We clean station halls and concourses at night with ride-on machines, and can no longer staff every shift. We want an autonomous floor scrubber-dryer that works alone among passengers and recharges itself.

1. Scrub and dry at least 1,600 m² an hour (width times speed) on tiles and stone, and clear dust from the foot of walls.
2. Carry 50 litres of cleaning solution and work 2.5 hours on a charge.
3. Pass 900 mm doors while working. Fit our lifts: no longer than 1,250 mm. Staff must see over it: no higher than 1,250 mm. Empty mass at most 190 kg.
4. Climb, descend and stop on wet ramps of 8 degrees with a full tank. Cross sills up to 15 mm high; it may take a run at them.
5. Stop before it touches a person or drives over a stair or platform edge. Anyone can stop it by hand, and it then stays stopped until reset. IEC 63327 applies.
6. Use our existing docks. Each has an infrared beacon and two sprung contacts, 201 and 253 mm above the floor, standing 60 mm out from a flat front and giving up to 50 A.
7. People will step on whatever sticks out at the back: allow for a foot of 700 N at any time.
8. Cleaners take off the scrubbing and drying parts for washing without tools. One person can free a dead machine and push it away on the level with no more than 300 N.
9. We expect 200 machines a year. Aim for a unit cost of 12,000 euros, with no more than 60,000 euros for tooling.

Processes and suppliers are open.

The designer's answer:

## What the hall asks of the machine

Area rate is width times speed. At 1.05 m/s, an easy walk, 1,600 m²/h needs a scrubbed track of 423 mm. I choose 494 mm.

The mass budget is 150 kg empty. Adding up the pieces gives about 166 kg, still to be weighed, so I size the drive for 217 kg with solution. The hard cases are:

- **8 degree ramp:** 217 × 9.81 × sin 8° = 296 N along the slope.
- **Foot at the back:** 700 N, up to 370 mm from the squeegee's swing pin.
- **Wet floor:** every stop depends on the weight on the braked wheels.

## Fitting it between door, lift and eye level

| Choice | Taken | Alternative | Why it loses |
|---|---|---|---|
| Running gear | two driven, braked wheels at the rear, one caster in front | one steered drive wheel in front | it would carry about 141/415 = 34 % of the weight on the level, and less nose up; holding 8° then needs friction of more than 0.14/0.34 = 0.41, and I assume 0.355 wet |
| Scrubbing | two 250 mm discs side by side | one disc of 494 mm | only 265 mm lies between the swivelling caster and the tyres |
| Tanks | upright, above the machinery | recovery tank behind the tail | full, its 32 kg some 0.31 m behind the axle would take 97 of the 197 N m that hold the nose down |
| Raising the squeegee | parallel links | one hinged arm | lifting the blades 60 mm would tilt it 13°; swung 30°, one blade tip would stay on the floor |
| Covers | vacuum formed | injection moulded | tools for six large covers don't fit in 60,000 euros |

Tall tanks raise the centre of gravity. Four small anti-tip wheels hang 22 to 25 mm off the floor and catch the machine if it is pushed over or rears. The battery lies across the drive axle, where its weight helps the brakes.

## Grip and torque on the ramp

Each 200 mm wheel has a 250 W motor and a 30:1 gearbox, rated 20 N m and 40 N m peak. Starting uphill at 0.2 m/s² takes 296 N for the slope, 43 N for acceleration and about 43 N for rolling. At a radius of 0.1 m that is 38 N m, against 40 N m rated for the pair. The drag of discs and squeegee comes on top: measure it, or raise both to climb.

A wheel carries about 700 N, 29 mm outboard of the outer 6204 bearing. That bearing sees 700 × 57/28 = 1.4 kN, which is light duty for its size.

Downhill, with deck and squeegee on the floor, the axle keeps an estimated 47 % of the weight, so holding needs friction of 0.14/0.47 = 0.30. On slopes the machine is held to 0.2 m/s.

## Brushes that float, and come out sideways

The deck hangs on four 150 mm links. Its actuator pulls through a slot: at work the pin runs down, and the deck can rise 23 mm over a sill or fall 15 mm. About 21 kg rests on the discs. At friction of 0.4, each needs 0.4 × 103 N × 0.093 m = 3.8 N m; its motor gives 7. Lifting takes 206 N of the actuator's 750.

Magnets hold each disc. With the deck raised, its 240 mm block slides out through the 251 mm gap between anti-tip wheel and tyre. Two side brushes reach 770 mm across and sweep dust from the walls into the scrubbed track.

## A squeegee that follows, and takes a foot

The blades are 680 mm wide, 93 mm more than the scrubbed track on each side. The bar swings 30° and rolls 5° each way, so it trails through turns and lies flat. In its slots it floats 55 mm up and down.

A foot on the blades' end puts 700 N × 370 mm = 259 N m into the 20 mm swing pin, or 330 MPa. The pin is therefore a hardened shoulder screw whose full shank sits 20 mm deep in a socket, so no thread bends.

In the middle, a foot also lifts the nose: 700 × 0.327 = 229 N m against 166 × 9.81 × 0.121 = 197 N m. The rear anti-tip wheels, 150 mm behind the axle, catch it.

## Water and suction

A pump feeds both discs through a shut-off tap, a strainer and a valve. The blower draws up to 12 kPa on the recovery tank. That loads its big face with 0.44 × 0.50 m × 12 kPa = 2.6 kN, so a moulded tunnel ties the two faces together. Dirty water falls into a basket; a level switch stops work before the float shuts off the air.

## Materials and processes at 200 a year

| Family | Material | Process | What it asks of the shape |
|---|---|---|---|
| Covers, roof, lid | ABS, 3 mm | vacuum forming, routing | leaning walls, wide radii |
| Tanks | HDPE, 5 mm | rotational moulding | round edges; feet and foam pads that accept ±5 mm |
| Chassis, upright frame | S235 | laser, brake, saw, welding, powder | flat blanks, few bends |
| Deck, squeegee, links | stainless 304 | laser, rolling, welding | constant thickness |
| Wheel shafts | C45 | turning, grinding | seats reached from both ends |
| Housings, hubs, swing block | 6061 | turning, milling | few set-ups |
| Sensor holders, basket, float cage | PA12 | powder printing | no tool, free undercuts |
| Contact plate | PC-ABS | injection moulding, aluminium tool | draft, even 2.5 mm walls |
| Blades | natural rubber | cut from sheet | flat strips |

Motors, actuators, battery, blower, lidars, driver units and computer are bought.

## Stopping for people and edges

Two circuits run through a safety relay. The emergency stop latches: button, bumper strip or brake release cuts torque and the feed that holds the brakes open, and drops the main contactor. The protective stop resets itself: a low lidar's field and five downward drop sensors cut torque and brake. Three more sensors look ahead and slow the machine to 0.3 m/s. I estimate 465 mm to stop from full speed on a wet, level floor; the field is 600 mm deep.

## Cables and hoses

The electrics stand on one bulkhead, with most leads in three planes before it. Leads to the moving deck hang in free loops. The suction hose bows sideways behind the tail, which gives the length that the squeegee's float and swing take up. Tail controls stand on a frame panel, so the rear and side covers carry no leads. Before the rear cover comes off, the push handle and suction elbow are removed and the drain hose is unclipped.

## Building and servicing it

Weld and coat the frame; fit wheels, caster, actuators, deck and squeegee arm; then blower, pump and battery, electrics and mast, tanks, roof and covers. Brushes and squeegee go on last. The battery slides out to the right, the blower to the left.

## Check against the brief

| Need | Verdict |
|---|---|
| 1,600 m²/h | met: 0.494 × 1.05 × 3,600 = 1,867 |
| Wall dust | to be tested; scrubbing stops 138 mm short of the side brushes' reach |
| 50 litres | not shown: 51 brimful as drawn, which moulding tolerance can use up; the tank must grow |
| 2.5 h | to be tested: 25.6 V × 120 Ah / 1,200 W = 2.56 h, with no reserve. A second 28 kg pack would break the mass limit; cut the draw, or enlarge the one pack by at most 24 kg |
| 900 mm doors | met: 789 mm with the squeegee swung 21°, its widest position |
| Length, height | met: about 1,095 mm with the squeegee swung; 1,105 mm over the aerial; both under 1,250 |
| 190 kg empty | to be weighed: 166 estimated |
| Ramps | to be tested wet; below a friction of 0.30 it slides, and needs other tyres |
| 15 mm sills | to be tested at 0.3 m/s or more. From rest the caster would need about its own load, 740 N, as push; if it stalls, a larger caster |
| People, edges, IEC 63327 | to be tested, once the safety parts' performance levels and a field for people walking toward it are worked out |
| Stop by hand | drawn: the button latches until the start button resets it; to be tested |
| Docks | met in height and reach: contacts meet 28 mm before the bumper touches. The charge path is fused at 60 A for their 50; finding the beacon is to be tested, the docks' voltage to be asked |
| 700 N foot | swing pin calculated; swing block, arm and links still to be, then the whole load path to be tested |
| No tools | met for discs and squeegee; side brushes and new blades need a key. If the buyer wants side brushes washed too, they need a hand catch |
| Pushing it away | to be tested: rolling takes about 43 N and lowered discs up to 0.4 × 206 = 82 N; drag of gearboxes and squeegee is unknown, and must stay under 175 N |
| Cost, tooling | not costed; formed covers, rotational tanks, laser-cut frame and printed holders serve both, but quotes are needed before release |

Two weak spots stay open. The recovery tank holds 32 litres up to its switch, so it may need emptying before the solution runs out. And at the pump's full 1.5 l/min, 50 litres last 33 minutes, so one charge can take several refills. One fill lasts 2.5 h only at 0.33 l/min: test how that cleans, or ask the buyer who refills and empties it.

design.py (build123d, millimetres) builds the pieces and their assembly, and ends with product, the parts list, where each made piece names the folder of its shop programs. Its other words: bodies: what moves as one, the first standing still; joins: how the copies of a body hold; joints: a tree, each at 0 in the pose drawn; after: joints that move first; holds_by: the pair that keeps a setting, or hand, or load; stops: copies that meet at the end of a range; loops: pins that close a linkage; rolls: how it runs on the floor; springs: their two ends; cables: drawn only; order: each copy with the way it comes from, and how far; show: about six seconds of the product at work; along: threaded on before the wire is fixed; slings: cloth or cord fast to two bodies; bends: pressed aside as the other moves; carries: the load of its use; yearly: how many are made in a year; spec: the ratings, loads, sizes and flows of such a product; turn: leaves its place by turning; drives: what moves each axis; tools: tool points with their payload. Part 1 of 6:

FILE: design.py
"""Autonomous floor scrubber-dryer: two driven wheels and a caster, two side brushes, two disc brushes on a lifting deck, a trailing squeegee.
The nose points to -y; the origin lies on the floor under the middle of the drive axle. Right means +x."""
from functools import cache
from math import asin, atan2, cos, degrees, pi, radians, sin, sqrt, tan

from build123d import *


SIDES = (1, -1)
CLEAR, CLINCH_HOLE, STANDOFF_HOLE = {3: 3.4, 4: 4.5, 5: 5.5, 6: 6.6, 8: 9}, 6.4, 4.2
COVER_HOLE = 8  # under a flanged M5 screw: each cover can be set by 1.5 and can grow when warm
ROOF_HOLE = 7  # the roof is clamped between the screw's flange and a pillar of 16
TAPPING_PILOT = {2.9: 2.3, 4.2: 3.3}
SQUEEZE = 0.6  # on the diameter of what is pushed into a hole and is of rubber
PITCH = {3: 0.5, 4: 0.7, 5: 0.8, 6: 1, 8: 1.25, 10: 1.5, 12: 1.75, 16: 2, 22: 1.5, 32: 1.5}

# ---- outer body
WALL = 3  # formed ABS
FOOT_Z, FLANK_Z, EAVES_Z, ROOF_Z, LID_Z = 50, 150, 1050, 1076, 1092
NOSE_Y, TAIL_Y = -630, 195
FRONT_SEAM, REAR_SEAM, SEAM = -368, 115, 1
HALF_FOOT, FACE_LEAN, SIDE_LEAN, SIDE_DRAFT = 298, 5, 3.5, 1.5
FACE_R, FACE_R_TAPER, FACE_TURN, CREASE_R, FACET_TURN, CORNER_R, TAIL_R = 470, 0.15, 28, 40, 45, 70, 90
SHOULDER_X, SHOULDER_Z, SHOULDER_SLOPE, SHOULDER_EDGE, SHOULDER_BLEND = 340, 422, 28, 14, 12
SHOULDER_SIDE_R, SHOULDER_WIDEST_Y, SHOULDER_CORNER = 3000, -300, 42
SHOULDER_TOP_R, SHOULDER_HIGHEST_Y = 850, -342
SHOULDER_SHAPE = [(-500, -60), (-500, 160), (-440, 235), (-420, 640), (20, 640), (95, -60)]  # y, z
GROOVES = [(842, 918, 58, 670, 26), (100, 148, 44, 620, 14)]  # for the lidars: from z, to z, depth, radius of the back in plan and in section
GROOVE_DRAFT, GROOVE_EDGE, GROOVE_TURN = 4, 7, 28
SCOOP_Z, SCOOP_TOP, SCOOP_LIP, SCOOP_DEPTH, SCOOP_R = 983, 1042, 968, 10, 440
FIELD, FIELD_R, FIELD_DEPTH, FIELD_RAMP = [(198, 326), (165, 798)], 35, 3, 10  # the sunk field of the face: half width and height at its foot and its top
ROOF_EDGE, ROOF_SEAM = 18, 0.7
LID_HALF, LID_Y, LID_R, LID_EDGE, LID_DRAFT, LID_GAP = 205, (-325, 150), 55, 9, 5, 0.2
HINGE_X, HINGE_Y, HINGE_Z, HINGE_HOLES, HINGE_REACH, HINGE_PLATE = 110, -332, 1091, 14, (-18, 27), (280, 50, 4)
LID_OPEN, LID_GRIP = 100, (100, 34)  # the notch for the fingers is at the rear
LID_STRAP, LID_STRAP_X, LID_STRAP_YS = (15, 1.2), 186, (106, 78)  # its ends on the roof and on the lid
WELL_HALF, WELL_Y, WELL_Z, WELL_R, WELL_DRAFT, WELL_EDGE = 170, (-296, 136), 1033, 50, 5, 4  # the floor of the well under the lid, which catches what is spilt
NECK_GAP, NECK_SEAL = 8, (3, 2, 9)  # round each neck in that floor; the seal's flange, wall and depth

# ---- the face: height of the middle, width, height, corner radius
UPPER_WINDOW, LOWER_WINDOW = (880, 124, 86, 10.5), (124, 92, 58, 10.5)  # corners rounded for a long cutter
SONAR_ZS, SONAR = (742, 516), (44, 22)
SPEAKER_Z, GRILLE, GRILLE_D = 467, (3, 4, 8), 3.5  # columns, rows, pitch
CAMERA_Z, CAMERA_BEZEL = 410, (96, 34, 7)
DOCK_Z, DOCK_EYE = 297, (98, 18)
PANE_T, WINDOW_SCREW_X, RECEIVER_X, RECEIVER = 2, 58, 36, (12, 20)  # behind that dark window
PLATE_Z, CONTACT_PLATE, CONTACT_ZS, CONTACT, CONTACT_HOLES = 227, (142, 100, 8), (253, 201), (100, 26, 12), 30
WINDOW_GAP, PLATE_SCREW_X = 1, 56
LUG_T, LUG_X, LUG_L, LUG_WINDOW = 1.5, 11, 18, (36, 16)  # the cable lugs behind the contacts
BUMPER_Z, BUMPER_H, BUMPER_OUT, BUMPER_TURN = 68, 18, 18, 27
BUMPER_RAIL, BUMPER_BACK, BUMPER_BARB, BUMPER_RAIL_TURN, BUMPER_SCREW_TURN, BUMPER_LEAD_TURN = (12, 5), 2, 0.6, 22, 20, -25
DROP_Y, DROP_Z, DROP_BOX, DROP_HOLES = -600, 42, (70, 24), 43  # the holder clears the foot of a ramp of 12 degrees
# On a wet, level floor the robot stops in 465 from 1.05 m/s and in 65 from 0.3 m/s. Three drop sensors look ahead: one from the dark window, 700 before the caster, and one
# from each front corner, 590 before a drive wheel and just outside its track. Where they find the floor more than 20 off level, be it a ramp or an edge, they hold
# the robot to 0.3 m/s. Five look straight down: 185 before the caster, 300 before each drive wheel and behind each. These stop it at a drop of 35; a ramp's crest shows 26
DROP_SENSOR, DROP_SCREW_X, LOOK_AT, LOOK_TILT, SHOULDER_DROP, TAIL_DROP = (44, 18, 12), 16, (6.5, 22), 35, (310, -300), (228, 140)
CORNER_DROP, CORNER_TURN, CORNER_TILT, CORNER_BELOW, CORNER_HOLES = (210, -500), 45, 30, 13, (31, 5)  # on a wedge under the nose plate, looking out under the cover's edge
FLANK_SONAR_Y, FLANK_SONAR_Z, FLANK_SONAR, SONAR_STEM = -392, 363, (34, 60), 16
UPPER_LIDAR_Y, UPPER_LIDAR_Z, UPPER_LIDAR, UPPER_HOOD, HOOD_POST = -502, 844, (102, 72), (110, 75), (48, 34)
LOWER_LIDAR_Y, LOWER_LIDAR_Z, LOWER_LIDAR, LOWER_HOOD = -581, 104, (80, 40), (82, 42)
HOOD_T, RISER, LIDAR_HOLES, LIDAR_LEAD, CABLE_WAY = 3, (72, 12), [(28, 0), (-28, 0), (0, 28)], 21, 20  # every grommet passes its lead's plug

# ---- on the roof and the tail
LAMP_Y, LAMP_Z, LAMP_HALF, LAMP_BOSS = (-547, -488), (1060, 1100), 55, (46, -504)
LAMP_BOARD, LAMP_BOARD_Y, LAMP_HOLES, LAMP_SOCKET_Y, LAMP_LEAD_Y, LAMP_WAY = (72, 20), -511, 31, -3, -496, 10
SCREEN_Y, SCREEN, SCREEN_BODY, SCREEN_HOLES = -425, (190, 114), (160, 96), (88, 44)
STOP_AT, KEY_AT, START_AT, AERIAL_AT = (146, -432), (186, -396), (-139, -445), (-184, -405)
PANEL_D, COCK_D = 22, 32  # the usual 22 panel hole of IEC 60947-5-1 controls
# All that has a lead or a hose at the tail stands on a panel of the frame, in a window of the rear cover: x, z
TAIL_PANEL_Z, TAIL_PANEL, TAIL_PANEL_T, TAIL_WINDOW, TAIL_NOTCH = 376, (424, 240), 2, (410, 228, 10), (310, 50, 10)
ISOLATOR_AT, SOCKET_AT, RELEASE_AT, REAR_SONARS = (-178, 446), (-178, 350), (100, 330), [(178, 282), (-178, 282)]
DRAIN_Z = 452  # both drain hoses pass over the battery
COCK_AT, STRAINER_AT, STRAINER_PORT, DRAIN_AT, DRAIN_WAY, DRAIN_CLIP_AT = (178, DRAIN_Z), (47, 424), 8, (100, DRAIN_Z), 54, (112, 915)
VENT_AT, VENT, VENT_PITCH, VENT_COUNT = (-85, 380), (70, 10), 22, 6
GRIP_Z, GRIP_BAR, GRIP_D, GRIP_FOOT, GRIP_NUT = 985, (255, 1040), 28, (24, 12), (11, 15)  # the push handle on the rear posts

# ---- chassis and upright frame
BASE_Z, BASE_T, BASE_HALF, BASE_Y, TONGUE = 245, 5, 270, (-378, 186), (136, -470)
BASE_TOP = BASE_Z + BASE_T
RAIL_X, RAIL_T, CROSS_Y, CROSS_T, CROSS_Z = 190, 6, 28, 6, 165
CHEEK_X, CHEEK_T = 78, 6
NOSE_Z, NOSE_T, NOSE_GAP, NOSE_BACK = 85, 4, 74, -385
BULKHEAD_Y, BULKHEAD_T, BULKHEAD_HALF, BULKHEAD_FLANGE = -347, 2, 215, 40
BEAM, BEAM_WALL, BEAM_VENT = 30, 3, 4  # square tube to EN 10219 between the feet of the bulkhead's flanges, just ahead of their bends
BEAM_L = 2 * (BULKHEAD_HALF - BULKHEAD_T)
SHELF_Z, SHELF_T, SHELF_HALF, SHELF_EAR = 498, 5, 250, (BULKHEAD_HALF + 1, -396)  # its ears are welded to the bulkhead's flanges
TOP_Z, TOP_T, TOP_HALF, TOP_FLANGE = 1021, 2, 228, (233, -332, 52, 20)  # flange: x, from y, to y, depth
POST_X, POST_Y, POST, POST_WALL, CAP_T = 140, 172.5, 25, 2, 5
RIB_H, RIB_T, RIB_END_Y, RIB_SPLAY = 30, 4, 178, 0.8  # flat bar to EN 10058 under the shelf, splayed to pass between overflow pipe and drain fitting
RIB_L = RIB_END_Y - BULKHEAD_Y - BULKHEAD_T
PILLARS, PILLAR_D, PILLAR_L = [(s * x, y) for x, y in ((170, -361), (POST_X, 167)) for s in SIDES], 16, 50
SEAM_SCREW, REAR_TAB_Y, LOW_TAB_Y, TAIL_SCREW_X, TAIL_TAB = 15, 75, 92, 95, 230
MID_SCREW_Z, TOP_SCREW_Z, LOW_SCREW_Z = 522, 1006, 226
MAST_GAP, MAST_T, MAST_Z, MAST_DEPTH = 36, 2, (170, 828), 42
MAST_SCREWS = [(-553, 182), (-551, 212), (-505, 811)]
LEDGE_Y, LEDGE_Z, LEDGE_T, LEDGE_DEPTH = -519, UPPER_LIDAR_Z - HOOD_T - RISER[1], 2, 30

# ---- wheels
TRACK, WHEEL_D, WHEEL_W, WHEEL_HUB = 520, 200, 50, 32
AXLE_Z, AXLE_D, AXLE_COLLAR, AXLE_STUB, AXLE_STUB_L = WHEEL_D / 2, 20, 25, 16, 36
BEARING_D, BEARING_W, BEARING_GAP, SEAL_D, SEAL_W, SLEEVE_L = 47, 14, 14, 40, 7, 12  # 6204 bearings, 25 x 40 x 7 lip seal
BEARINGS_L, END_FLOAT = 2 * BEARING_W + BEARING_GAP, 0.4
HOUSING_FLANGE, HOUSING_BODY, HOUSING_SPIGOT, HOUSING_PCD = (100, 10), (62, 50), (56, 5), 82
AXLE_L = BEARINGS_L + SLEEVE_L + WHEEL_HUB - 1
WHEEL_KEY, STUB_KEY, BRUSH_KEY = (6, 22, 70, 3.5), (5, 22, -20, 3), (6, 20, -27, 3.5)  # DIN 6885: width, length, middle, depth in the shaft
END_WASHER = (30, 4)
# The robot is rated for level halls, ramps of 8 degrees, and sills to 15 that it takes at 0.3 m/s or more. On a slope its inertial unit holds it to 0.2 m/s, and starts it at 0.2 m/s2.
# The battery lies over the braked axle, which so keeps half the weight going down a ramp with a full tank: wet, the robot stops there in 130.
CASTER_Y, CASTER_TRAIL, CASTER_D, CASTER_W, CASTER_H, CASTER_HOLES, BRIDGE_T, BRIDGE_HALF = -450, 35, 100, 32, 128, (80, 60), 8, 48
ANTI_TIP_AT, ANTI_TIP, ANTI_TIP_GAP, LEG_T = (270, -360), (50, 19.6), 22, 6  # these wheels touch only when the robot is pushed over sideways; a disc brush slides out behind each
TAIL_TIP_Y, TAIL_TIP_GAP, TIP_EYE_R = 150, 25, 14  # two more, on the wheel rails, catch it when it rears; they clear a ramp's foot
SIDE_BRUSH_AT, SIDE_BRUSH_D, SIDE_BRUSH_Z, SIDE_MOTOR_HOLES = (272, -452), 226, 38, [(x, y) for x in (14, -26) for y in (14, -14)]
SIDE_SHAFT, SIDE_HUB, SIDE_HUB_FLANGE, SIDE_HUB_PCD, SIDE_SET_Z = 10, (24, 24), (52, 8), 38, 17
SIDE_GRIP = 15  # with its set screw slack, a side brush is pressed down this far on its tufts and drawn out under the cover

# ---- brush deck
BRUSH_X, BRUSH_Y, BRUSH_D, BRUSH_BLOCK, BRUSH_TOP, FEED_R = 122, -230, 250, 240, 46, 57  # the outer tufts mesh: the tracks overlap by 6, and by more under load
CLUTCH_R, CLUTCH_H, BRUSH_TILT, BRUSH_LASH, TUFTS = 43, 12, 3, 2, 30
DECK_Z, DECK_T, DECK_R, DECK_NOTCH = 67, 8, 130, 100  # 21 kg rest on the brushes
LIFT, DECK_DROP, DECK_RISE = 60, 15, 23  # the actuator's stroke up and down; with it run out, the deck can fall by that drop and rise over a sill
DECK_TOP = DECK_Z + DECK_T
RIM_T, RIM_Z, SKIRT_T, SKIRT_Z, BAND_T, BAND_Z, SKIRT_END, SKIRT_SCREW_Z = 4, (40, DECK_Z), 3, (4, 66), 1.5, (44, 64), 55, 54
BRUSH_MOTOR_HOLES, BRUSH_SPIGOT = 32, 50
HUB_HEX, HUB_LEAD, HUB_FLANGE, HUB_NECK, HUB_Z, MAGNET_R, MAGNETS = (46, 14), (38, 54, 11), (80, 7), (40, 13), 32, 31, 3
LINK_L, LINK_W, LINK_T, LINK_SPACING, LINK_FRAME = 150, 24, 8, 48, (-447, 152)
LINK_SLOPE = degrees(asin(LIFT / 2 / LINK_L))
PIVOT_D, BUSH_D, PIVOT_L, BUSH_FLANGE, BUSH_PLAY = 10, 12, 10, 1, 0.5
CLEVIS_X, CLEVIS_T, EYE_D, EYE_W, EYE_PLAY, DECK_EYE, DECK_ANCHOR_Z = 11, 6, 8, 21, 0.4, (-116, 126), 360
PIN_HEAD, PIN_GRIP, PIN_TAIL, CLIP = (12, 2.5), 2 * (CLEVIS_X + CLEVIS_T) + 0.8, 3, (6, 12, 0.7)
VALVE_Y, VALVE_Z, VALVE_HOLES = -307, 140, 32  # far from the pump, so that the hose between them flexes in a wide bend

# ---- squeegee
ARM_L, ARM_SPACING, ARM_FRAME, ARM_X = 120, 36, (54, 134), 50  # parallel links keep the swing pin upright; the upper ones set the blades' pitch
LIFT_EYE, LIFT_ANCHOR_Z, LIFT_FLOAT = (154, 214), 486, 55  # with its actuator run out, the squeegee floats this far up and down; a ramp's foot or crest asks for 49
SPRING, SPRING_HOOKS, HOOK_HOLE, HOOK_EDGE = (1.6, 14, 28, 68), ((180, 106), (258, 80)), 4, 6  # wire, outside, coils, free length; y and z on the arm and on the yoke
# The gimbal bears a foot of 700 N on the raised squeegee. Each pivot's full shank sits 20 deep in a socket, so that no thread is bent.
GIMBAL_D, GIMBAL_THREAD, GIMBAL_L, GIMBAL_SOCKET, GIMBAL_WASHER = 20, 16, (60, 70), 20, (17, 30, 3)
GIMBAL_BUSH, GIMBAL_BUSH_L, GIMBAL_FLANGE = 23, 16.5, (30, 1.5)
SWING_Y, SWING, SWING_STOP_R, FLOOR_Y, FLOOR_NOSE, FLOOR_T = 80, 30, 36, (-22, 60), (22, 4, 14), GIMBAL_SOCKET  # the nose passes the hangers: half width, and where it widens
BLOCK_HALF, BLOCK_Y, BLOCK_Z, BLOCK_H, BLOCK_R = 20, (-19, 66), 60.7, 36.8, 5
FLOOR_TOP = BLOCK_Z - GIMBAL_FLANGE[1] + GIMBAL_L[0]
FLOOR_Z = FLOOR_TOP - FLOOR_T
ROLL_Z, ROLL, ROLL_BAR, ROLL_BAR_L = 75, 5, 32, 46.4
BLADE_H, BLADE_T, BAR_T, BAR_WALL, BAR_WALL_Z, STRAP_T, STRAP_Z, BLADE_SCREW_Z = 45, 3, 4, 4, 18, 1.5, (20, 42), 31
REAR_ARC, FRONT_ARC, BAR_HALF = (348, 560), (306, 720), 340  # outer faces of the two walls: y in the middle, radius
BLADE_SCREWS, BLADE_NOTCHES = (-0.86, -0.52, -0.18, 0.18, 0.52, 0.86), 8  # screws as shares of the half arc
STUB_Y, SUCTION_D, SUCTION_WALL, STUB_L, HOSE_D, CUFF_D = 327, 38, 1.5, 50, 45, 53  # suction and drain hose: 38 bore, 45 outside
YOKE_Z, YOKE_T, YOKE_NECK, YOKE_WAIST, KNOB_AT, KNOB_BOLT_L = BLADE_H + BAR_T, 10, 38, 64, (80, 322), 30
SPRING_X = (ARM_X - CHEEK_T / 2, 60)
BLADE_FLEX = 2.5  # the blades are drawn straight; at work their lips fold back by 30 degrees, until the support wheels carry
SUPPORT_AT, SUPPORT, ROLLER_AT, ROLLER = (240, 327), (50, 19.6), (353, 218), (50, 15.6)  # the support wheels run abreast of the blades' middle, and keep it on a ramp
BRACKET_T, BRACKET_W, BRACKET_Z, BRACKET_FOOT, BLADE_WEAR, WASHER = 4, 30, (16, 66), 266, 10, (12, 1.6)  # the support wheels are set up their slots as the blades wear

# ---- water and air
TANK_HALF, TANK_Z, TANK_R, TANK_EDGE, TANK_WALL = 220, (SHELF_Z + SHELF_T, 1005), 40, 22, 5
TANK_WAISTS, WAIST, WAIST_R, TIE_Z, TIE, TIE_DRAFT, TIE_EDGE = (625, 745, 865), (24, 28, 16), 15, 745, (44, 270), 3, 9
CLEAN_Y, DIRTY_Y = (-340, -72), (-68, 157)
FOOT_X, TANK_FOOT, TANK_PAD, PAD_X = 100, (100, 64, 10), (24, 50, 25), 172  # the foam pads hold a tank that comes out 5 short or tall
NECK_Z, NECK_R, CLEAN_NECK, DIRTY_NECK, CLEAN_MOUTH, DIRTY_MOUTH = 1052, 8, (150, 150), (306, 150), 110, (232, 100)
TANK_LID, TANK_LID_T, GASKET_T, LID_KNOB_X, RIVET_NUT = (296, 140), 4, 6, 131, (9, 13)
PUMP_AT, OUTLET_AT, CLEAN_DRAIN_AT = (STRAINER_AT[0] + STRAINER_PORT, -125), (STRAINER_AT[0] - STRAINER_PORT, -125), (COCK_AT[0], -125)
FITTING_D, LEVELS, LEVEL_D = 25, [(-206, 560), (-10, 925)], 22
OVERFLOW, OVERFLOW_AT, OVERFLOW_Z, OVERFLOW_WAY = (32, 2), (-135, -118), (465, WELL_Z - 2), (-222, -141)  # from the well through the solution tank to the floor
DUCT_Z, DUCT_L, DUCT_TURN, DUCT_BEND, DUCT_LEG = 444, 198, 3, 26, 48  # from the standpipe over the battery to the blower; radius and leg of its two elbows
STANDPIPE, STANDPIPE_Z, INLET_AT, INLET_Y, INLET_WAY, ELBOW_TURN = (40, 2.4), (DUCT_Z + DUCT_BEND, 998), (52, 960), (100, 222), 56, 14
# The ball rests in still air and floats only from a level of 935, so the level switch at 925 stops the work first.
FLOAT_D, FLOAT_X, FLOAT_SEAT, CAGE_D, CAGE_L, CAGE_WALL, CAGE_EAR, SCREEN_SLOTS = 44, 64, 32, 74, 77, 2, (42, 4), (72, 1.2)
BASKET, BAFFLE_X, BAFFLE = (76, 84, 32), 6, (92, 120, 2)
O_RING, PIPE_SOCKET, RING_GROOVE = (40, 3), (40.4, 49, 18), (44.8, 4, 6)  # bore, outside, length; diameter, width, distance from the mouth
PIPE_LEAD = (4, 15)  # length and angle of the lead-in to ISO 3601-2 on a pipe's end that an O-ring is pushed over
SLEEVE_D = 48  # rubber elbows under their hose clips
BLOWER_Z, BLOWER_FEET, EXHAUST, PUMP_HOLES = 270, 84, (0, -106, 86), [(50, -33), (95, 26)]
BATTERY, BATTERY_Y, BATTERY_HOLES = (470, 202, 165), 11, (248, 75)

# ---- electrics on the bulkhead: x, z, width, height, depth
UNITS = {
    "Traction driver": (-100, 335, 150, 100, 42), "Brush driver": (100, 335, 150, 100, 42),
    "Main fuse": (-150, 460, 60, 30, 32), "Contactor": (-55, 460, 56, 60, 58), "Charge relay": (35, 460, 40, 45, 40), "Fuse block": (135, 460, 90, 60, 34),
    "Precharge relay": (-55, 513, 56, 28, 25), "Charge diode": (40, 509, 56, 36, 25),
    "Safety relay": (-140, 705, 75, 115, 60), "Converter": (-15, 705, 100, 70, 34), "Router": (130, 705, 100, 70, 28),
    "Computer": (0, 915, 180, 120, 55)}
UNIT_FLANGE, PLUG, CLIP_REACH, CLIP_WALL = (12, 3), (12, 9, 6), 11, 1.7
PORTS = {  # sockets on each unit's front
    "Traction driver": {"left": (-62, -36), "left encoder": (-40, -36), "right": (10, -36), "right encoder": (32, -36), "supply": (0, 36), "can": (55, 36), "torque off": (-62, 36), "brakes": (-40, 36), "speed": (-20, 36)},
    "Brush driver": {"left": (-55, -36), "right": (-40, -14), "supply": (10, 36), "can": (-55, 36), "torque off": (-35, 36)},
    "Main fuse": {"in": (-20, 0), "out": (20, -7), "branch in": (0, -7), "branch": (0, 8)},
    "Contactor": {"in": (-12, -7), "ahead": (10, 6), "charge": (-12, 6), "out": (16, -20), "behind": (18, -7), "coil": (-16, 20)},
    "Precharge relay": {"in": (0, 6), "out": (18, 6), "coil": (-18, 0)},
    "Charge diode": {"in": (16, 10), "out": (-16, 0)},
    "Charge relay": {"in": (8, -14), "out": (-8, 8), "coil": (10, 14)},
    "Fuse block": {"in": (-34, -20), "minus": (34, 0), "traction": (-14, -20), "brushes": (6, -20), "blower": (34, -20), "board": (-34, 20), "converter": (-14, 20), "charge": (10, 2)},
    "Safety relay": {name: (18 * column - 27, 47 - 19 * row) for row, names in enumerate((
        ("reset", "stop", "release", "lidar"), ("bumper", "drop nose", "drop ahead", "field"), ("drop left", "drop left tail", "drop right", "drop right tail"),
        ("drop left front", "speed", "drop right front", "supply"), ("traction", "brakes", "brushes", "edge"), ("contactor", "precharge", "mode", "status"))) for column, name in enumerate(names)},
    "Converter": {"plus": (-38, -24), "minus": (-18, -24), "safety": (-38, 0), "controller": (38, -24), "router": (38, 0), "computer": (38, 24)},
    "Router": {"supply": (-38, 0), "upper lidar": (-10, 24), "lower lidar": (38, -24), "computer": (14, 24), "aerial": (38, 24)},
    "Computer": {"supply": (-76, -20), "router": (76, -20), "controller": (76, 0), "camera": (76, 20), "screen": (0, 30), "speaker": (-76, 20)}}
BOARD, BOARD_T, BOARD_HOLES, BOARD_STANDOFF = (160, 96), 1.6, [(x, y) for x in (-75, 0, 75) for y in (-43, 43)], 10
BOARD_AT = {"Driver board": (-105, 580), "Controller board": (105, 580)}
SOCKETS = {  # pin 1 of each socket on its board
    "Controller board": {"supply": (-62, -38), "traction": (-42, -38), "brushes": (-26, -38), "mode": (-14, -38), "battery": (10, -38), "levels": (26, -38), "drop": (42, -38), "blower": (58, -38),
                         "safety": (-66, 38), "panel": (-50, 38), "lamp": (-34, 38), "charge": (-20, 38), "computer": (10, 38), "dock": (26, 38), "sonar front": (42, 38), "sonar rear": (58, 38),
                         "sonar left": (62, 20), "sonar right": (62, -20), "link": (-74, 12)},
    "Driver board": {"supply": (-64, -36), "side left": (-40, -36), "side right": (-22, -36), "pump": (14, -36), "valve": (34, -36),
                     "deck": (-56, 37), "squeegee": (14, 37), "link": (72, 12)}}


# ================================================================ helpers
ON_BASE = (Align.CENTER, Align.CENTER, Align.MIN)
CUT = Mode.SUBTRACT


def sind(a):
    return sin(radians(a))


def cosd(a):
    return cos(radians(a))


def tand(a):
    return tan(radians(a))


def mid(pair):
    return (pair[0] + pair[1]) / 2


def both(points):
    """An outline from its right half."""
    return [*points, *((-x, y) for x, y in points[::-1] if x)]


def face_y(z):
    return NOSE_Y + (z - FOOT_Z) * tand(FACE_LEAN)


def face_r(z):
    return FACE_R - (z - FOOT_Z) * FACE_R_TAPER


def side_x(y, z):
    return HALF_FOOT - (z - FOOT_Z) * tand(SIDE_LEAN) + (y - FRONT_SEAM) * tand(SIDE_DRAFT)


def seat(point, normal, x_dir=None):
    """A place whose z axis points along normal."""
    return Plane(point, x_dir=x_dir, z_dir=normal).location


def way(place):
    return Plane(place).z_dir


def across(x):
    """Where a plate drawn in y and z stands; its thickness runs from x toward +x."""
    return Plane.YZ.offset(x).location


def pair(x, t):
    return [across(x), across(-x - t)]


def span(x0, x1, y0, y1, z0, z1):
    return Solid.make_box(x1 - x0, y1 - y0, z1 - z0, Plane((x0, y0, z0)))


def slab(x0, x1, y0, y1, z0, z1, r=0, mode=Mode.ADD):
    """Feature: a block between these limits, with upright edges of radius r."""
    solid = span(x0, x1, y0, y1, z0, z1)
    add(solid.fillet(r, solid.edges().filter_by(Axis.Z)) if r else solid, mode=mode)


def boss(d, start, end, mode=Mode.ADD):
    """Feature: a round boss or bore from start to end; plain numbers are heights on the z axis."""
    a, b = (Vector(0, 0, p) if isinstance(p, (int, float)) else Vector(p) for p in (start, end))
    add(Solid.make_cylinder(d / 2, (b - a).length, Plane(a, z_dir=b - a)), mode=mode)


def drill(seats, d, depth, place=Location(), above=0):
    """Feature: a hole under each screw seat, in a piece that stands at place."""
    add([Solid.make_cylinder(d / 2, depth + above, Plane(place.inverse() * s * Pos(0, 0, -depth))) for s in seats], mode=CUT)


def tap(name):
    """Feature: the tapped holes of a bought unit."""
    for d, start, end in TAPPED[name]:
        boss(d, start, end, CUT)


def profile(points):
    """The half section of a round piece, from diameters and heights."""
    with BuildSketch(Plane.XZ) as section:
        Polygon(*((d / 2, z) for d, z in points), align=None)
    return section.sketch


def outline(points, r=0):
    with BuildSketch() as sketch:
        Polygon(*points, align=None)
        if r:
            fillet(sketch.vertices(), r)
    return sketch.sketch


def stadium(width, height):
    with BuildSketch() as sketch:
        SlotOverall(width, height) if width > height else Circle(width / 2)
    return sketch.sketch


def folded(points, t, r=None):
    """The section of a bent sheet: points run along its outer face, with the metal to their left."""
    p = [Vector(q) for q in points]
    left = [Vector(-(b - a).Y, (b - a).X).normalized() for a, b in zip(p, p[1:])]
    inner = [q + (m + n) * (t / (1 + m.dot(n))) for q, m, n in zip(p, [left[0], *left], [*left, left[-1]])]
    with BuildSketch() as sketch:
        Polygon(*p, *inner[::-1], align=None)
        for outer_corner, inner_corner in zip(p[1:-1], inner[1:-1]):
            fillet(sketch.vertices().sort_by_distance(outer_corner)[0], (r or t) + t)
            fillet(sketch.vertices().sort_by_distance(inner_corner)[0], r or t)
    return sketch.sketch


def tab(face, width, t, leg, up=False, root=28, r=None):
    """Feature: a flange bent from a plate that lies on z = 0. The place face lies on the flange's outside, in the middle of its width."""
    at, n = face.position, way(face)
    level = Vector(n.X, n.Y, 0).normalized()
    flat, z = n.dot(level), 0 if up else t
    corner = Vector(n.Z * (at.Z - z) / flat, z)
    points = [corner - Vector(root, 0), corner, corner + Vector(-n.Z, flat) * (leg if up else -leg)]
    plane = Plane((at.X, at.Y, 0), x_dir=level, z_dir=level.cross(Vector(0, 0, 1)))
    extrude(plane * folded(points if up else points[::-1], t, r), amount=width / 2, both=True)


def keyway(key, floor_x, mode=CUT):
    """Feature: a round-ended key or its pocket along a shaft on z, from floor_x outward."""
    width, length, middle, _ = key
    extrude(Plane((floor_x, 0, middle), x_dir=(0, 0, 1), z_dir=(1, 0, 0)) * stadium(length, width), amount=width, mode=mode)


# ================================================================ places
X, Y, Z = Vector(1, 0, 0), Vector(0, 1, 0), Vector(0, 0, 1)
FACE_NORMAL = Vector(0, -cosd(FACE_LEAN), sind(FACE_LEAN))


def on_mast(z):
    """On the sensor mast, square behind the point of the face at height z."""
    return seat(Vector(0, face_y(z), z) - FACE_NORMAL * MAST_GAP, FACE_NORMAL, X)


def on_side(s, y, z):
    return seat((s * side_x(y, z), y, z), (s, -tand(SIDE_DRAFT), tand(SIDE_LEAN)))


def on_skirt(a):
    """On the face at the bumper's height, a degrees round from the middle."""
    r = face_r(BUMPER_Z)
    lean = FACE_R_TAPER - (FACE_R_TAPER - tand(FACE_LEAN)) * cosd(a)
    return seat((r * sind(a), face_y(BUMPER_Z) + r * (1 - cosd(a)), BUMPER_Z), (sind(a), -cosd(a), lean))


def on_tail(x, z):
    return seat((x, TAIL_Y, z), Y, -X)


def on_panel(x, z):
    return seat((x, POST_Y + POST / 2 + TAIL_PANEL_T, z), Y, -X)


def on_bulkhead(x, z):
    return seat((x, BULKHEAD_Y, z), -Y, X)


def on_roof(x, y):
    return Pos(x, y, ROOF_Z)


def under(x, y, z):
    return seat((x, y, z), -Z)


def ring(count, pcd, z, start=0):
    return [(pcd / 2 * cosd(start + 360 * k / count), pcd / 2 * sind(start + 360 * k / count), z) for k in range(count)]


def half_turn(arc):
    """Half the angle through which a squeegee wall runs."""
    return degrees(asin(BAR_HALF / arc[1]))


def on_arc(arc, share, out, z):
    """On a squeegee wall, out beyond its radius."""
    a, (y, r) = share * half_turn(arc), arc
    return seat(((r + out) * sind(a), y - r + (r + out) * cosd(a), z), (sind(a), cosd(a), 0))


def unit_holes(name):
    _, _, w, h, _ = UNITS[name]
    return [(s * (w + UNIT_FLANGE[0]) / 2, y) for s in SIDES for y in ((h / 2 - 10, 10 - h / 2) if w > 120 else (0,))]


FLIP = Rot(180, 0, 0)
CLEAN_MID, DIRTY_MID = mid(CLEAN_Y), mid(DIRTY_Y)
LINK_DECK = (LINK_FRAME[0] + LINK_L * cosd(LINK_SLOPE), LINK_FRAME[1] - LIFT / 2)
LINK_X = CHEEK_X + CHEEK_T
ARM_END = (ARM_FRAME[0] + ARM_L, ARM_FRAME[1])
DECK_ANCHOR, LIFT_ANCHOR = (DECK_EYE[0], DECK_ANCHOR_Z), (LIFT_EYE[0], LIFT_ANCHOR_Z)
AT_BASE, AT_NOSE, AT_SHELF, AT_TOP = (Pos(0, 0, z) for z in (BASE_Z, NOSE_Z, SHELF_Z, TOP_Z))
AT_BULKHEAD = seat((0, BULKHEAD_Y + BULKHEAD_T, 0), -Y, X)
AT_BEAM = seat((-BEAM_L / 2, BULKHEAD_Y - BULKHEAD_T - BEAM / 2, BASE_TOP + BEAM / 2), X, Y)
AT_RIBS = [Pos(s * (POST_X + (POST + RIB_T) / 2), RIB_END_Y, SHELF_Z - RIB_H / 2) * Rot(0, 0, s * RIB_SPLAY) * Rot(90, 0, 0) for s in SIDES]
AT_MAST, AT_LEDGE = on_mast(MAST_Z[0]), Pos(0, LEDGE_Y, LEDGE_Z)
AT_BRIDGE, AT_DECK = Pos(0, CASTER_Y, CASTER_H), Pos(0, BRUSH_Y, DECK_Z)
AT_AXLES = [seat((s * (RAIL_X + RAIL_T), 0, AXLE_Z), X * s, Z) for s in SIDES]
AT_SIDE_MOTORS = [Pos(s * SIDE_BRUSH_AT[0], SIDE_BRUSH_AT[1], NOSE_Z + NOSE_T) * Rot(0, 0, 90 - 90 * s) for s in SIDES]
AT_SIDE_HUBS = [Pos(s * SIDE_BRUSH_AT[0], SIDE_BRUSH_AT[1], SIDE_BRUSH_Z) * Rot(0, 0, 90 - 90 * s) for s in SIDES]
AT_BRUSH_MOTORS = [Pos(s * BRUSH_X, BRUSH_Y, DECK_TOP) for s in SIDES]
AT_SKIRTS = [Pos(s * BRUSH_X, BRUSH_Y) * Rot(0, 0, 90 - 90 * s) for s in SIDES]
AT_LINKS = [across(x) * Pos(LINK_FRAME[0], LINK_FRAME[1] + up) * Rot(0, 0, -LINK_SLOPE) for x in (LINK_X + BUSH_PLAY + BUSH_FLANGE, -LINK_X - BUSH_PLAY - BUSH_FLANGE - LINK_T) for up in (0, LINK_SPACING)]
AT_ARM_LINKS, AT_PITCH_LINKS = ([side * Pos(ARM_FRAME[0], ARM_FRAME[1] + up) for side in pair(ARM_X + BUSH_PLAY + flange, LINK_T + BUSH_FLANGE - flange)]
                                for up, flange in ((0, BUSH_FLANGE), (ARM_SPACING, 0)))
AT_DECK_ACTUATOR, AT_LIFT_ACTUATOR = (Pos(0, y, z) * Rot(0, 0, 180) for y, z in (DECK_ANCHOR, LIFT_ANCHOR))
AT_FLOOR, AT_BLOCK, AT_YOKE, AT_BAR = Pos(0, SWING_Y, FLOOR_Z), Pos(0, SWING_Y, BLOCK_Z), Pos(0, 0, YOKE_Z), Pos(0, 0, BLADE_H)
AT_ROLL = seat((0, SWING_Y + BLOCK_Y[1], ROLL_Z), Y, X)
AT_SUPPORTS = [seat((s * SUPPORT_AT[0], SUPPORT_AT[1], SUPPORT[0] / 2 + BLADE_FLEX), X * s) for s in SIDES]
AT_ANTI_TIPS = [*(seat((s * ANTI_TIP_AT[0], ANTI_TIP_AT[1], ANTI_TIP[0] / 2 + ANTI_TIP_GAP), X * s) for s in SIDES),
                *(seat((s * RAIL_X, TAIL_TIP_Y, ANTI_TIP[0] / 2 + TAIL_TIP_GAP), X * -s) for s in SIDES)]
SPRING_ENDS = [[Vector(s * x, *hook) for x, hook in zip(SPRING_X, SPRING_HOOKS)] for s in SIDES]
SPRING_L = (SPRING_ENDS[0][1] - SPRING_ENDS[0][0]).length
AT_ROLLERS = [Pos(s * ROLLER_AT[0], ROLLER_AT[1], YOKE_Z) for s in SIDES]
AT_CLEAN, AT_DIRTY = Pos(0, CLEAN_MID, 0), Pos(0, DIRTY_MID, 0)
AT_LEVELS = [seat((TANK_HALF, y, z), X) for y, z in LEVELS]
AT_DUCT = Pos(-FOOT_X, DIRTY_MID, DUCT_Z) * Rot(0, 0, DUCT_TURN)
AT_DUCT_ELBOWS = [AT_DUCT, AT_DUCT * Pos(0, -DUCT_L - 2 * DUCT_BEND) * FLIP]
AT_BLOWER, AT_PUMP, AT_VALVE = Pos(AT_DUCT_ELBOWS[1].position - Z * (DUCT_Z - BLOWER_Z)), Pos(*PUMP_AT, BASE_TOP), Pos(0, VALVE_Y, DECK_TOP)
AT_CAGE, AT_BASKET = Pos(-FOOT_X, DIRTY_MID, STANDPIPE_Z[1] + CAGE_WALL), Pos(INLET_AT[0], INLET_Y[0] + PIPE_SOCKET[2], INLET_AT[1])
AT_SCREEN = AT_CAGE * Pos(FLOAT_X, 0, -CAGE_WALL)
AT_TAIL_PANEL, AT_DRAIN_CLIP = on_panel(0, TAIL_PANEL_Z) * Pos(0, 0, -TAIL_PANEL_T), on_tail(*DRAIN_CLIP_AT)
AT_GRIP_NUTS = [seat((s * POST_X, POST_Y + POST / 2, GRIP_Z), Y) for s in SIDES]
# A drop sensor lies with its back on z = 0, looks along -z, and has its lead on the side +y.
AT_LOOK = Pos(0, *LOOK_AT) * Rot(180 + LOOK_TILT, 0, 0) * Pos(0, 0, DROP_SENSOR[2])
AT_CORNERS = [Pos(s * CORNER_DROP[0], CORNER_DROP[1], NOSE_Z) * Rot(0, 0, s * CORNER_TURN) for s in SIDES]
AT_SLANT = Pos(0, 0, -CORNER_BELOW) * Rot(CORNER_TILT - 90, 0, 0)
AT_DROPS = [Pos(0, DROP_Y, DROP_Z + 4 + DROP_SENSOR[2]), on_mast(DOCK_Z) * AT_LOOK,
            *(Pos(s * x, y, BASE_Z) * Rot(0, 0, s * turn) for (x, y), turn in ((SHOULDER_DROP, 90), (TAIL_DROP, -90)) for s in SIDES), *(at * AT_SLANT for at in AT_CORNERS)]
AT_UPPER, AT_LOWER = Pos(0, UPPER_LIDAR_Y, 0), Pos(0, LOWER_LIDAR_Y, 0)
AT_HOOD_POSTS = [AT_UPPER * Pos(x * HOOD_POST[0], y * HOOD_POST[1], UPPER_LIDAR_Z) for y in SIDES for x in SIDES]
AT_HINGES = [Pos(s * HINGE_X, HINGE_Y, HINGE_Z) for s in SIDES]
STRAP_ENDS = [("roof", "frame", [under(s * LID_STRAP_X, LID_STRAP_YS[0], ROOF_Z - WALL) for s in SIDES]), ("lid", "lid", [Pos(s * LID_STRAP_X, LID_STRAP_YS[1], LID_Z) for s in SIDES])]
AT_PANEL_UNITS = [*(on_roof(*p) for p in (STOP_AT, KEY_AT, START_AT, AERIAL_AT)), *(on_panel(*p) for p in (ISOLATOR_AT, SOCKET_AT, RELEASE_AT))]
AT_BOARDS = {name: on_bulkhead(*at) * Pos(0, 0, BOARD_STANDOFF) for name, at in BOARD_AT.items()}
AT_EYE_PINS = [seat((CLEVIS_X + CLEVIS_T, y, z), -X, Z) for y, z in (DECK_EYE, DECK_ANCHOR, LIFT_EYE, LIFT_ANCHOR)]
VALVE_INLET = Vector(PUMP_AT[0], PUMP_AT[1] - VALVE_Y, 0).normalized()
BLOWER_MOUNTS = [AT_BLOWER * Pos(p) for p in ring(3, 2 * BLOWER_FEET, 0)]
SKIRT_OUT = DECK_R + SKIRT_T + BAND_T
SKIRT_SEATS = [*(seat((SKIRT_END - BRUSH_X + 16, s * SKIRT_OUT, SKIRT_SCREW_Z), Y * s) for s in SIDES),
               *(seat((SKIRT_OUT * cosd(a), SKIRT_OUT * sind(a), SKIRT_SCREW_Z), (cosd(a), sind(a), 0)) for a in (-55, 0, 55))]
STRAP_OUT = BLADE_T + STRAP_T
LINK_SEATS = [[seat((s * LINK_X, y, z + up), X * s) for s in SIDES for up in (0, LINK_SPACING)] for y, z in (LINK_FRAME, LINK_DECK)]
ARM_SEATS = [[seat((s * ARM_X, y, z + up), X * s) for up in (0, ARM_SPACING) for s in SIDES] for y, z in (ARM_FRAME, ARM_END)]
CONTACT_BACK = MAST_GAP + 2 - CONTACT[2]
AT_CONTACTS = [on_mast(PLATE_Z) * Pos(0, z - PLATE_Z, CONTACT_BACK) for z in CONTACT_ZS]
AT_LUGS = [at * FLIP for at in AT_CONTACTS]
# Cable clips on and under the base plate and under the shelf, by cable diameter; x points from the screw to the cable.
DRIVE_LEAD_X, ENCODER_LEAD_X, LIFT_LEAD_X, DROP_LEAD_X, CLIP_YS, DROP_CLIP_YS = 179, 154, -238, 255, (-320, -76), (-165, 102)
DECK_LEAD_Y, LIFT_CLIP_Y = -105, 30
AT_CLIPS = {8: [seat((s * (DRIVE_LEAD_X - CLIP_REACH), y, BASE_Z), -Z, X * s) for s in SIDES for y in CLIP_YS],
            5: [*(seat((s * (ENCODER_LEAD_X - CLIP_REACH), y, BASE_Z), -Z, X * s) for s in SIDES for y in CLIP_YS),
                seat((-175, DECK_LEAD_Y - CLIP_REACH, BASE_TOP), Z, Y), seat((LIFT_LEAD_X + CLIP_REACH, LIFT_CLIP_Y, SHELF_Z), -Z, -X),
                *(seat((s * (DROP_LEAD_X - CLIP_REACH), y, BASE_Z), -Z, X * s) for s in SIDES for y in DROP_CLIP_YS)]}
POWER_Y, SIGNAL_Y, SENSOR_Y = -452, -434, -474  # the harness lies in three planes before the bulkhead
GLAND_D, GLAND_PITCH, GLAND_THREAD, GLAND_NUT = 16, 1.5, 12, (22, 5)  # M16 x 1.5 glands to EN 62444, from which the brush motors' leads hang to the deck
AT_GLANDS = [Pos(s * BRUSH_X, POWER_Y, BASE_TOP) for s in SIDES]

# Tapped holes of bought units: diameter, mouth, bottom.
TAPPED = {
    "Drive gearmotor": [(8, p, (*p[:2], -RAIL_T - 12)) for p in ring(4, HOUSING_PCD, -RAIL_T, 45)],
    "Brush gearmotor": [(6, (x * BRUSH_MOTOR_HOLES, y * BRUSH_MOTOR_HOLES, 0), (x * BRUSH_MOTOR_HOLES, y * BRUSH_MOTOR_HOLES, 14)) for x in SIDES for y in SIDES],
    "Brush gearmotor shaft": [(8, (0, 0, HUB_Z + 1 - DECK_TOP), (0, 0, HUB_Z + 17 - DECK_TOP))],
    "Side brush gearmotor": [(4, (*p, 0), (*p, 9)) for p in SIDE_MOTOR_HOLES],
    **{name: [(4, (*p, 0), (*p, 11)) for p in LIDAR_HOLES] for name in ("Upper lidar", "Lower lidar")},
    "Hood post": [(4, (0, 0, 0), (0, 0, 10)), (4, (0, 0, UPPER_HOOD[1]), (0, 0, UPPER_HOOD[1] - 10))],
    "Face sonar": [(4, (s * 19, 0, 0), (s * 19, 0, 8)) for s in SIDES],
    "Speaker": [(4, (s * 19, 0, 0), (s * 19, 0, 8)) for s in SIDES],
    "Depth camera": [(3, (s * 22.5, 0, 0), (s * 22.5, 0, 5)) for s in SIDES],
    "Touch screen": [(4, (x * SCREEN_HOLES[0], y * SCREEN_HOLES[1], 0), (x * SCREEN_HOLES[0], y * SCREEN_HOLES[1], 6)) for x in SIDES for y in SIDES],
    "Rubber mount": [(5, (0, 0, 0), (0, 0, -7))],
    "Lid rivet nut": [(6, (0, 0, 1.5), (0, 0, -17))],
    "Post rivet nut": [(8, (0, 0, 1.5), (0, 0, -15))],
    "Roof pillar": [(5, (0, 0, PILLAR_L), (0, 0, PILLAR_L - 12))],
    "Squeegee knob": [(8, (0, 0, 0), (0, 0, 22))],
}


def into(name, place, grip):
    """Seats of the screws that go into a bought unit through a wall of thickness grip."""
    return [place * seat(Vector(a) + (n := (Vector(a) - Vector(b)).normalized()) * grip, n) for _, a, b in TAPPED[name]]


CAMERA_BACK, PLATE_WALL, DRAFT = 7, 2.5, 1
FIELD_GAP = MAST_GAP - FIELD_DEPTH
# Each set of screws: its piece, the body that it moves with, and the seats of its heads.
SCREWS = {
    **{f"{side} axle": ("Cap screw M8x25", "frame", into("Drive gearmotor", at, RAIL_T + HOUSING_FLANGE[1])) for side, at in zip(("right", "left"), AT_AXLES)},
    **{f"{side} wheel": ("Cap screw M8x16", f"{side} wheel", [at * Pos(0, 0, AXLE_L + 1 + END_WASHER[1])]) for side, at in zip(("right", "left"), AT_AXLES)},
    **{f"{side} disc": ("Cap screw M8x16", f"{side} disc", [under(s * BRUSH_X, BRUSH_Y, HUB_Z - END_WASHER[1])]) for side, s in zip(("right", "left"), SIDES)},
    "caster": ("Cap screw M8x16", "frame", [under(x * CASTER_HOLES[0] / 2, CASTER_Y + y * CASTER_HOLES[1] / 2, CASTER_H - 4) for x in SIDES for y in SIDES]),
    "brush motors": ("Cap screw M6x16", "deck", [p for at in AT_BRUSH_MOTORS for p in into("Brush gearmotor", at, DECK_T)]),
    "battery": ("Cap screw M5x10", "frame", [Pos(x * BATTERY_HOLES[0], BATTERY_Y + y * BATTERY_HOLES[1], BASE_TOP + 4) for x in SIDES for y in SIDES]),
    "blower": ("Cap screw M5x10", "frame", [at * Pos(0, 0, 4) for at in BLOWER_MOUNTS]),
    "pump": ("Cap screw M5x10", "frame", [AT_PUMP * Pos(*p, 4) for p in PUMP_HOLES]),
    "valve": ("Cap screw M5x10", "deck", [AT_VALVE * Pos(s * VALVE_HOLES, 0, 4) for s in SIDES]),

    "side motors": ("Cap screw M4x10", "frame", [p for at in AT_SIDE_MOTORS for p in into("Side brush gearmotor", at, NOSE_T)]),
    **{f"{side} side brush": ("Cap screw M5x10", f"{side} side brush", [at * under(*p) for p in ring(3, SIDE_HUB_PCD, -3, 60)]) for side, at in zip(("right", "left"), AT_SIDE_HUBS)},
    **{f"{side} side hub": ("Set screw M5x8", f"{side} side brush", [at * seat((SIDE_SHAFT / 2 - 1 + 8, 0, SIDE_SET_Z), X)]) for side, at in zip(("right", "left"), AT_SIDE_HUBS)},
    "skirts": ("Button screw M4x10", "deck", [at * p for at in AT_SKIRTS for p in SKIRT_SEATS]),
    "rear blade": ("Button screw M4x10", "squeegee", [on_arc(REAR_ARC, k, STRAP_OUT, BLADE_SCREW_Z) for k in BLADE_SCREWS]),
    "front blade": ("Button screw M4x10", "squeegee", [on_arc(FRONT_ARC, k, -STRAP_OUT - 0.02, BLADE_SCREW_Z) * FLIP for k in BLADE_SCREWS]),
    "link frame": ("Pivot screw 10x10", "frame", [p * Pos(0, 0, PIVOT_L) for p in LINK_SEATS[0]]),
    "link deck": ("Pivot screw 10x10", "deck", [p * Pos(0, 0, PIVOT_L) for p in LINK_SEATS[1]]),
    "arm frame": ("Pivot screw 10x10", "frame", [p * Pos(0, 0, PIVOT_L) for p in ARM_SEATS[0]]),
    "lift arm": ("Pivot screw 10x10", "lift arm", [p * Pos(0, 0, PIVOT_L) for p in ARM_SEATS[1]]),
    "anti-tip": ("Pivot screw 10x20", "frame", [at * Pos(0, 0, 20) for at in AT_ANTI_TIPS]),
    "swing": ("Pivot screw 20x60", "lift arm", [under(0, SWING_Y, FLOOR_TOP - GIMBAL_L[0])]),
    "swing nut": ("Nut M16", "lift arm", [Pos(0, SWING_Y, FLOOR_TOP + GIMBAL_WASHER[2])]),
    "roll": ("Pivot screw 20x70", "swing block", [AT_ROLL * Pos(0, 0, GIMBAL_L[1] - GIMBAL_SOCKET)]),
    "support wheels": ("Pivot screw 8x20", "squeegee", [at * Pos(0, 0, WASHER[1] + 20) for at in AT_SUPPORTS]),
    "tip rollers": ("Pivot screw 8x16", "squeegee", [at * Pos(0, 0, 16) for at in AT_ROLLERS]),
    **{f"{name} nuts": ("Nut M8", body, [p * under(0, 0, -t) for p in places])
       for name, body, places, t in (("link frame", "frame", LINK_SEATS[0], CHEEK_T), ("link deck", "deck", LINK_SEATS[1], CHEEK_T),
                                     ("arm frame", "frame", ARM_SEATS[0], CHEEK_T), ("lift arm", "lift arm", ARM_SEATS[1], CHEEK_T), ("anti-tip", "frame", AT_ANTI_TIPS, LEG_T))},
    **{f"{name} nuts": ("Nut M6", "squeegee", [p * under(0, 0, -t) for p in places]) for name, places, t in (("support", AT_SUPPORTS, BRACKET_T), ("roller", AT_ROLLERS, BAR_T))},
    "units": ("Lock nut M4", "frame", [on_bulkhead(*UNITS[name][:2]) * Pos(*p, UNIT_FLANGE[1]) for name in UNITS for p in unit_holes(name)]),
    "cable clips": ("Button screw M5x6", "frame", [at * Pos(0, 0, 1) for places in AT_CLIPS.values() for at in places]),
    "boards": ("Cap screw M3x6", "frame", [at * Pos(*p, BOARD_T) for at in AT_BOARDS.values() for p in BOARD_HOLES]),
    "mast": ("Button screw M5x8", "frame", [seat((s * (LINK_X + MAST_T), y, z), X * s) for s in SIDES for y, z in MAST_SCREWS]),
    "mast sensors": ("Cap screw M4x8", "frame", [p for name, z in (*(("Face sonar", z) for z in SONAR_ZS), ("Speaker", SPEAKER_Z)) for p in into(name, on_mast(z), MAST_T)]),
    "camera": ("Cap screw M3x12", "frame", into("Depth camera", on_mast(CAMERA_Z) * Pos(0, 0, CAMERA_BACK), CAMERA_BACK + MAST_T)),
    "contact plate": ("Tapping screw 4.2x13", "frame", [on_mast(PLATE_Z) * under(s * PLATE_SCREW_X, 0, -MAST_T) for s in SIDES]),
    "window holder": ("Tapping screw 4.2x13", "frame", [on_mast(DOCK_Z) * under(s * WINDOW_SCREW_X, 0, -MAST_T) for s in SIDES]),
    "contacts": ("Cap screw M5x8", "frame", [at * under(s * CONTACT_HOLES, 0, -PLATE_WALL) for at in AT_CONTACTS for s in SIDES]),
    "lugs": ("Cap screw M5x8", "frame", [at * Pos(0, 0, LUG_T) for at in AT_LUGS]),
    "upper lidar": ("Cap screw M4x25", "frame", into("Upper lidar", AT_UPPER * Pos(0, 0, UPPER_LIDAR_Z), UPPER_LIDAR_Z - LEDGE_Z + LEDGE_T)),
    "lower lidar": ("Cap screw M4x25", "frame", into("Lower lidar", AT_LOWER * Pos(0, 0, LOWER_LIDAR_Z), LOWER_LIDAR_Z - NOSE_Z)),
    **{name: ("Button screw M4x10", "frame", [into("Hood post", at, HOOD_T)[end] for at in AT_HOOD_POSTS]) for end, name in enumerate(("hood posts", "hood roof"))},
    "drop holder": ("Cap screw M4x10", "frame", [under(s * DROP_HOLES, DROP_Y, NOSE_Z - 5) for s in SIDES]),
    "corner holders": ("Cap screw M4x10", "frame", [at * under(s * CORNER_HOLES[0], CORNER_HOLES[1], -5) for at in AT_CORNERS for s in SIDES]),
    **{name: (piece, "frame", [at * under(s * DROP_SCREW_X, 0, -DROP_SENSOR[2]) for at in places for s in SIDES])
       for name, piece, places in (("drop sensor", "Tapping screw 2.9x19", AT_DROPS[:1]), ("base sensors", "Cap screw M3x16", AT_DROPS[2:6]),
                                   ("right corner sensor", "Tapping screw 2.9x19", AT_DROPS[6:7]), ("left corner sensor", "Tapping screw 2.9x19", AT_DROPS[7:]))},
    "look-ahead sensor": ("Tapping screw 2.9x19", "frame", [AT_DROPS[1] * Pos(s * DROP_SCREW_X, 0) for s in SIDES]),
    "front cover": ("Cover screw M5x8", "frame", [on_side(s, FRONT_SEAM - SEAM_SCREW, z) for s in SIDES for z in (MID_SCREW_Z, TOP_SCREW_Z)]),
    **{f"{side} cover": ("Cover screw M5x8", "frame", [*(on_side(s, y, z) for y in (FRONT_SEAM + SEAM + SEAM_SCREW, REAR_TAB_Y) for z in (MID_SCREW_Z, TOP_SCREW_Z)),
                                                        on_side(s, LOW_TAB_Y, LOW_SCREW_Z), seat((s * SHOULDER_X, SHOULDER_WIDEST_Y, LOW_SCREW_Z), X * s)]) for side, s in zip(("right", "left"), SIDES)},
    "rear cover": ("Cover screw M5x8", "frame", [on_tail(s * TAIL_SCREW_X, z) for z in (LOW_SCREW_Z, MID_SCREW_Z, TOP_SCREW_Z) for s in SIDES]),
    "bumper": ("Bumper screw M4x12", "frame", [on_skirt(a) * Pos(0, 0, BUMPER_BACK) for a in (-BUMPER_SCREW_TURN, 0, BUMPER_SCREW_TURN)]),
    "roof": ("Cover screw M5x8", "frame", [on_roof(*p) for p in PILLARS]),
    "screen": ("Cap screw M4x8", "frame", into("Touch screen", on_roof(0, SCREEN_Y), WALL)),
    "lamp lens": ("Tapping screw 2.9x13", "frame", [under(s * LAMP_BOSS[0], LAMP_BOSS[1], ROOF_Z - WALL) for s in SIDES]),
    "lamp board": ("Cap screw M3x10", "frame", [on_roof(s * LAMP_HOLES, LAMP_BOARD_Y) * Pos(0, 0, BOARD_T) for s in SIDES]),
    "lamp nuts": ("Lock nut M3", "frame", [under(s * LAMP_HOLES, LAMP_BOARD_Y, ROOF_Z - WALL) for s in SIDES]),
    "float screen": ("Tapping screw 2.9x13", "frame", [AT_SCREEN * under(0, s * CAGE_EAR[0], -CAGE_EAR[1]) for s in SIDES]),
    "push handle": ("Cap screw M8x25", "frame", [p for at in AT_GRIP_NUTS for p in into("Post rivet nut", at, GRIP_FOOT[1])]),
    "drain clip": ("Cover screw M5x12", "frame", [AT_DRAIN_CLIP * Pos(0, 0, 3)]),
    "drain clip nut": ("Lock nut M5", "frame", [AT_DRAIN_CLIP * under(0, 0, -WALL)]),
    "roof hinges": ("Button screw M4x10", "frame", [Pos(x * HINGE_X + s * HINGE_HOLES, HINGE_Y + HINGE_REACH[0], ROOF_Z + 3) for x in SIDES for s in SIDES]),
    **{f"{name} straps": ("Cover screw M5x12", body, places) for name, body, places in STRAP_ENDS},
    **{f"{name} strap nuts": ("Lock nut M5", body, [p * under(0, 0, -WALL - LID_STRAP[1]) for p in places]) for name, body, places in STRAP_ENDS},
    "lid hinges": ("Button screw M4x10", "lid", [Pos(x * HINGE_X + s * HINGE_HOLES, HINGE_Y + HINGE_REACH[1], LID_Z + 3) for x in SIDES for s in SIDES]),
}


def seats(*sets):
    return [p for name in sets for p in SCREWS[name][2]]


def seats_of(piece):
    return [p for kind, _, places in SCREWS.values() if kind == piece for p in places]


def cover_screws(z):
    return [p for p in seats("front cover", "right cover", "left cover", "rear cover") if abs(p.position.Z - z) < 1]


# ================================================================ the outer body
def tower_section(z, inset=0, tail_y=TAIL_Y):
    """The tower's outline at height z: face arc, crease, facet, corner, side, tail corner, tail."""
    side_turn = 90 - SIDE_DRAFT
    ahead = lambda a: Vector(cosd(a), sind(a))
    out = lambda a: Vector(sind(a), -cosd(a))
    face_centre = Vector(0, face_y(z) + face_r(z), z)
    crease_centre = face_centre + out(FACE_TURN) * (face_r(z) - CREASE_R)
    corner_centre = crease_centre + out(FACET_TURN) * (CREASE_R - CORNER_R)
    to_side = (Vector(side_x(0, z), 0, z) - corner_centre).dot(out(side_turn)) - CORNER_R
    corner_centre += ahead(FACET_TURN) * (to_side / ahead(FACET_TURN).dot(out(side_turn)))
    tail_centre = Vector(side_x(tail_y - TAIL_R, z) - TAIL_R / cosd(SIDE_DRAFT), tail_y - TAIL_R, z)
    arc = lambda c, r, a, b: Edge.make_three_point_arc(*(c + out(t) * (r - inset) for t in (a, (a + b) / 2, b)))
    crease, corner, tail = arc(crease_centre, CREASE_R, FACE_TURN, FACET_TURN), arc(corner_centre, CORNER_R, FACET_TURN, side_turn), arc(tail_centre, TAIL_R, side_turn, 180)
    right = [crease, Edge.make_line(crease @ 1, corner @ 0), corner, Edge.make_line(corner @ 1, tail @ 0), tail]
    back = Edge.make_line(tail @ 1, (-tail_centre.X, tail_y - inset, z))
    return Face(Wire([arc(face_centre, face_r(z), -FACE_TURN, FACE_TURN), *right, back, *(e.mirror(Plane.YZ) for e in right[::-1])]))


def tower(inset, z0=FOOT_Z - 35, z1=EAVES_Z + 50, tail_lean=0):
    return Solid.make_loft([tower_section(z, inset, TAIL_Y - (z - EAVES_Z) * tand(tail_lean)).outer_wire() for z in (z0, z1)], ruled=True)


def shoulders(inset):
    """The right and the left shoulder; each reaches deep into the tower."""
    root_x = 200
    with BuildPart() as body:
        with BuildSketch(Plane.YZ.offset(root_x)) as flank:
            Polygon(*SHOULDER_SHAPE, align=None)
            fillet([v for v in flank.vertices() if 100 < v.Y < 300], 60)
            if inset:
                offset(amount=-inset)
        extrude(amount=SHOULDER_X)
        with Locations(Pos(SHOULDER_X - SHOULDER_SIDE_R, SHOULDER_WIDEST_Y) * Rot(0, 0, 180)):
            Cylinder(SHOULDER_SIDE_R - inset, 2000, mode=Mode.INTERSECT)
        fillet([e for e in body.edges() if e.center().X > root_x + 90 and e.bounding_box().size.Z > 1], SHOULDER_CORNER - inset)
        down, up = Vector(cosd(SHOULDER_SLOPE), 0, -sind(SHOULDER_SLOPE)), Vector(sind(SHOULDER_SLOPE), 0, cosd(SHOULDER_SLOPE))
        crest = Vector(SHOULDER_X, SHOULDER_HIGHEST_Y, SHOULDER_Z)
        crown = Solid.make_cylinder(SHOULDER_TOP_R - inset, 1200, Plane(crest - up * SHOULDER_TOP_R - down * 500, x_dir=-up, z_dir=down))
        add(crown, mode=Mode.INTERSECT)
        split(bisect_by=Plane.XY.offset(FOOT_Z - 35))
        fillet([e for e in body.edges() if crown.shell().distance_to(e @ 0.5) < 0.01 and e.center().X > root_x + 1], SHOULDER_EDGE - inset)
    return body.part.solid(), body.part.solid().mirror(Plane.YZ)


def field_rim(grow, y_at):
    """The sunk field's outline, grown by grow and laid on the surface y_at(x, z)."""
    rim = offset(outline(both(FIELD), FIELD_R), amount=grow, mode=Mode.PRIVATE).wire()
    return Wire([Edge.make_spline([(p.X, y_at(p.X, p.Y), p.Y) for p in (edge @ (k / 8) for k in range(9))]) for edge in rim.order_edges()])
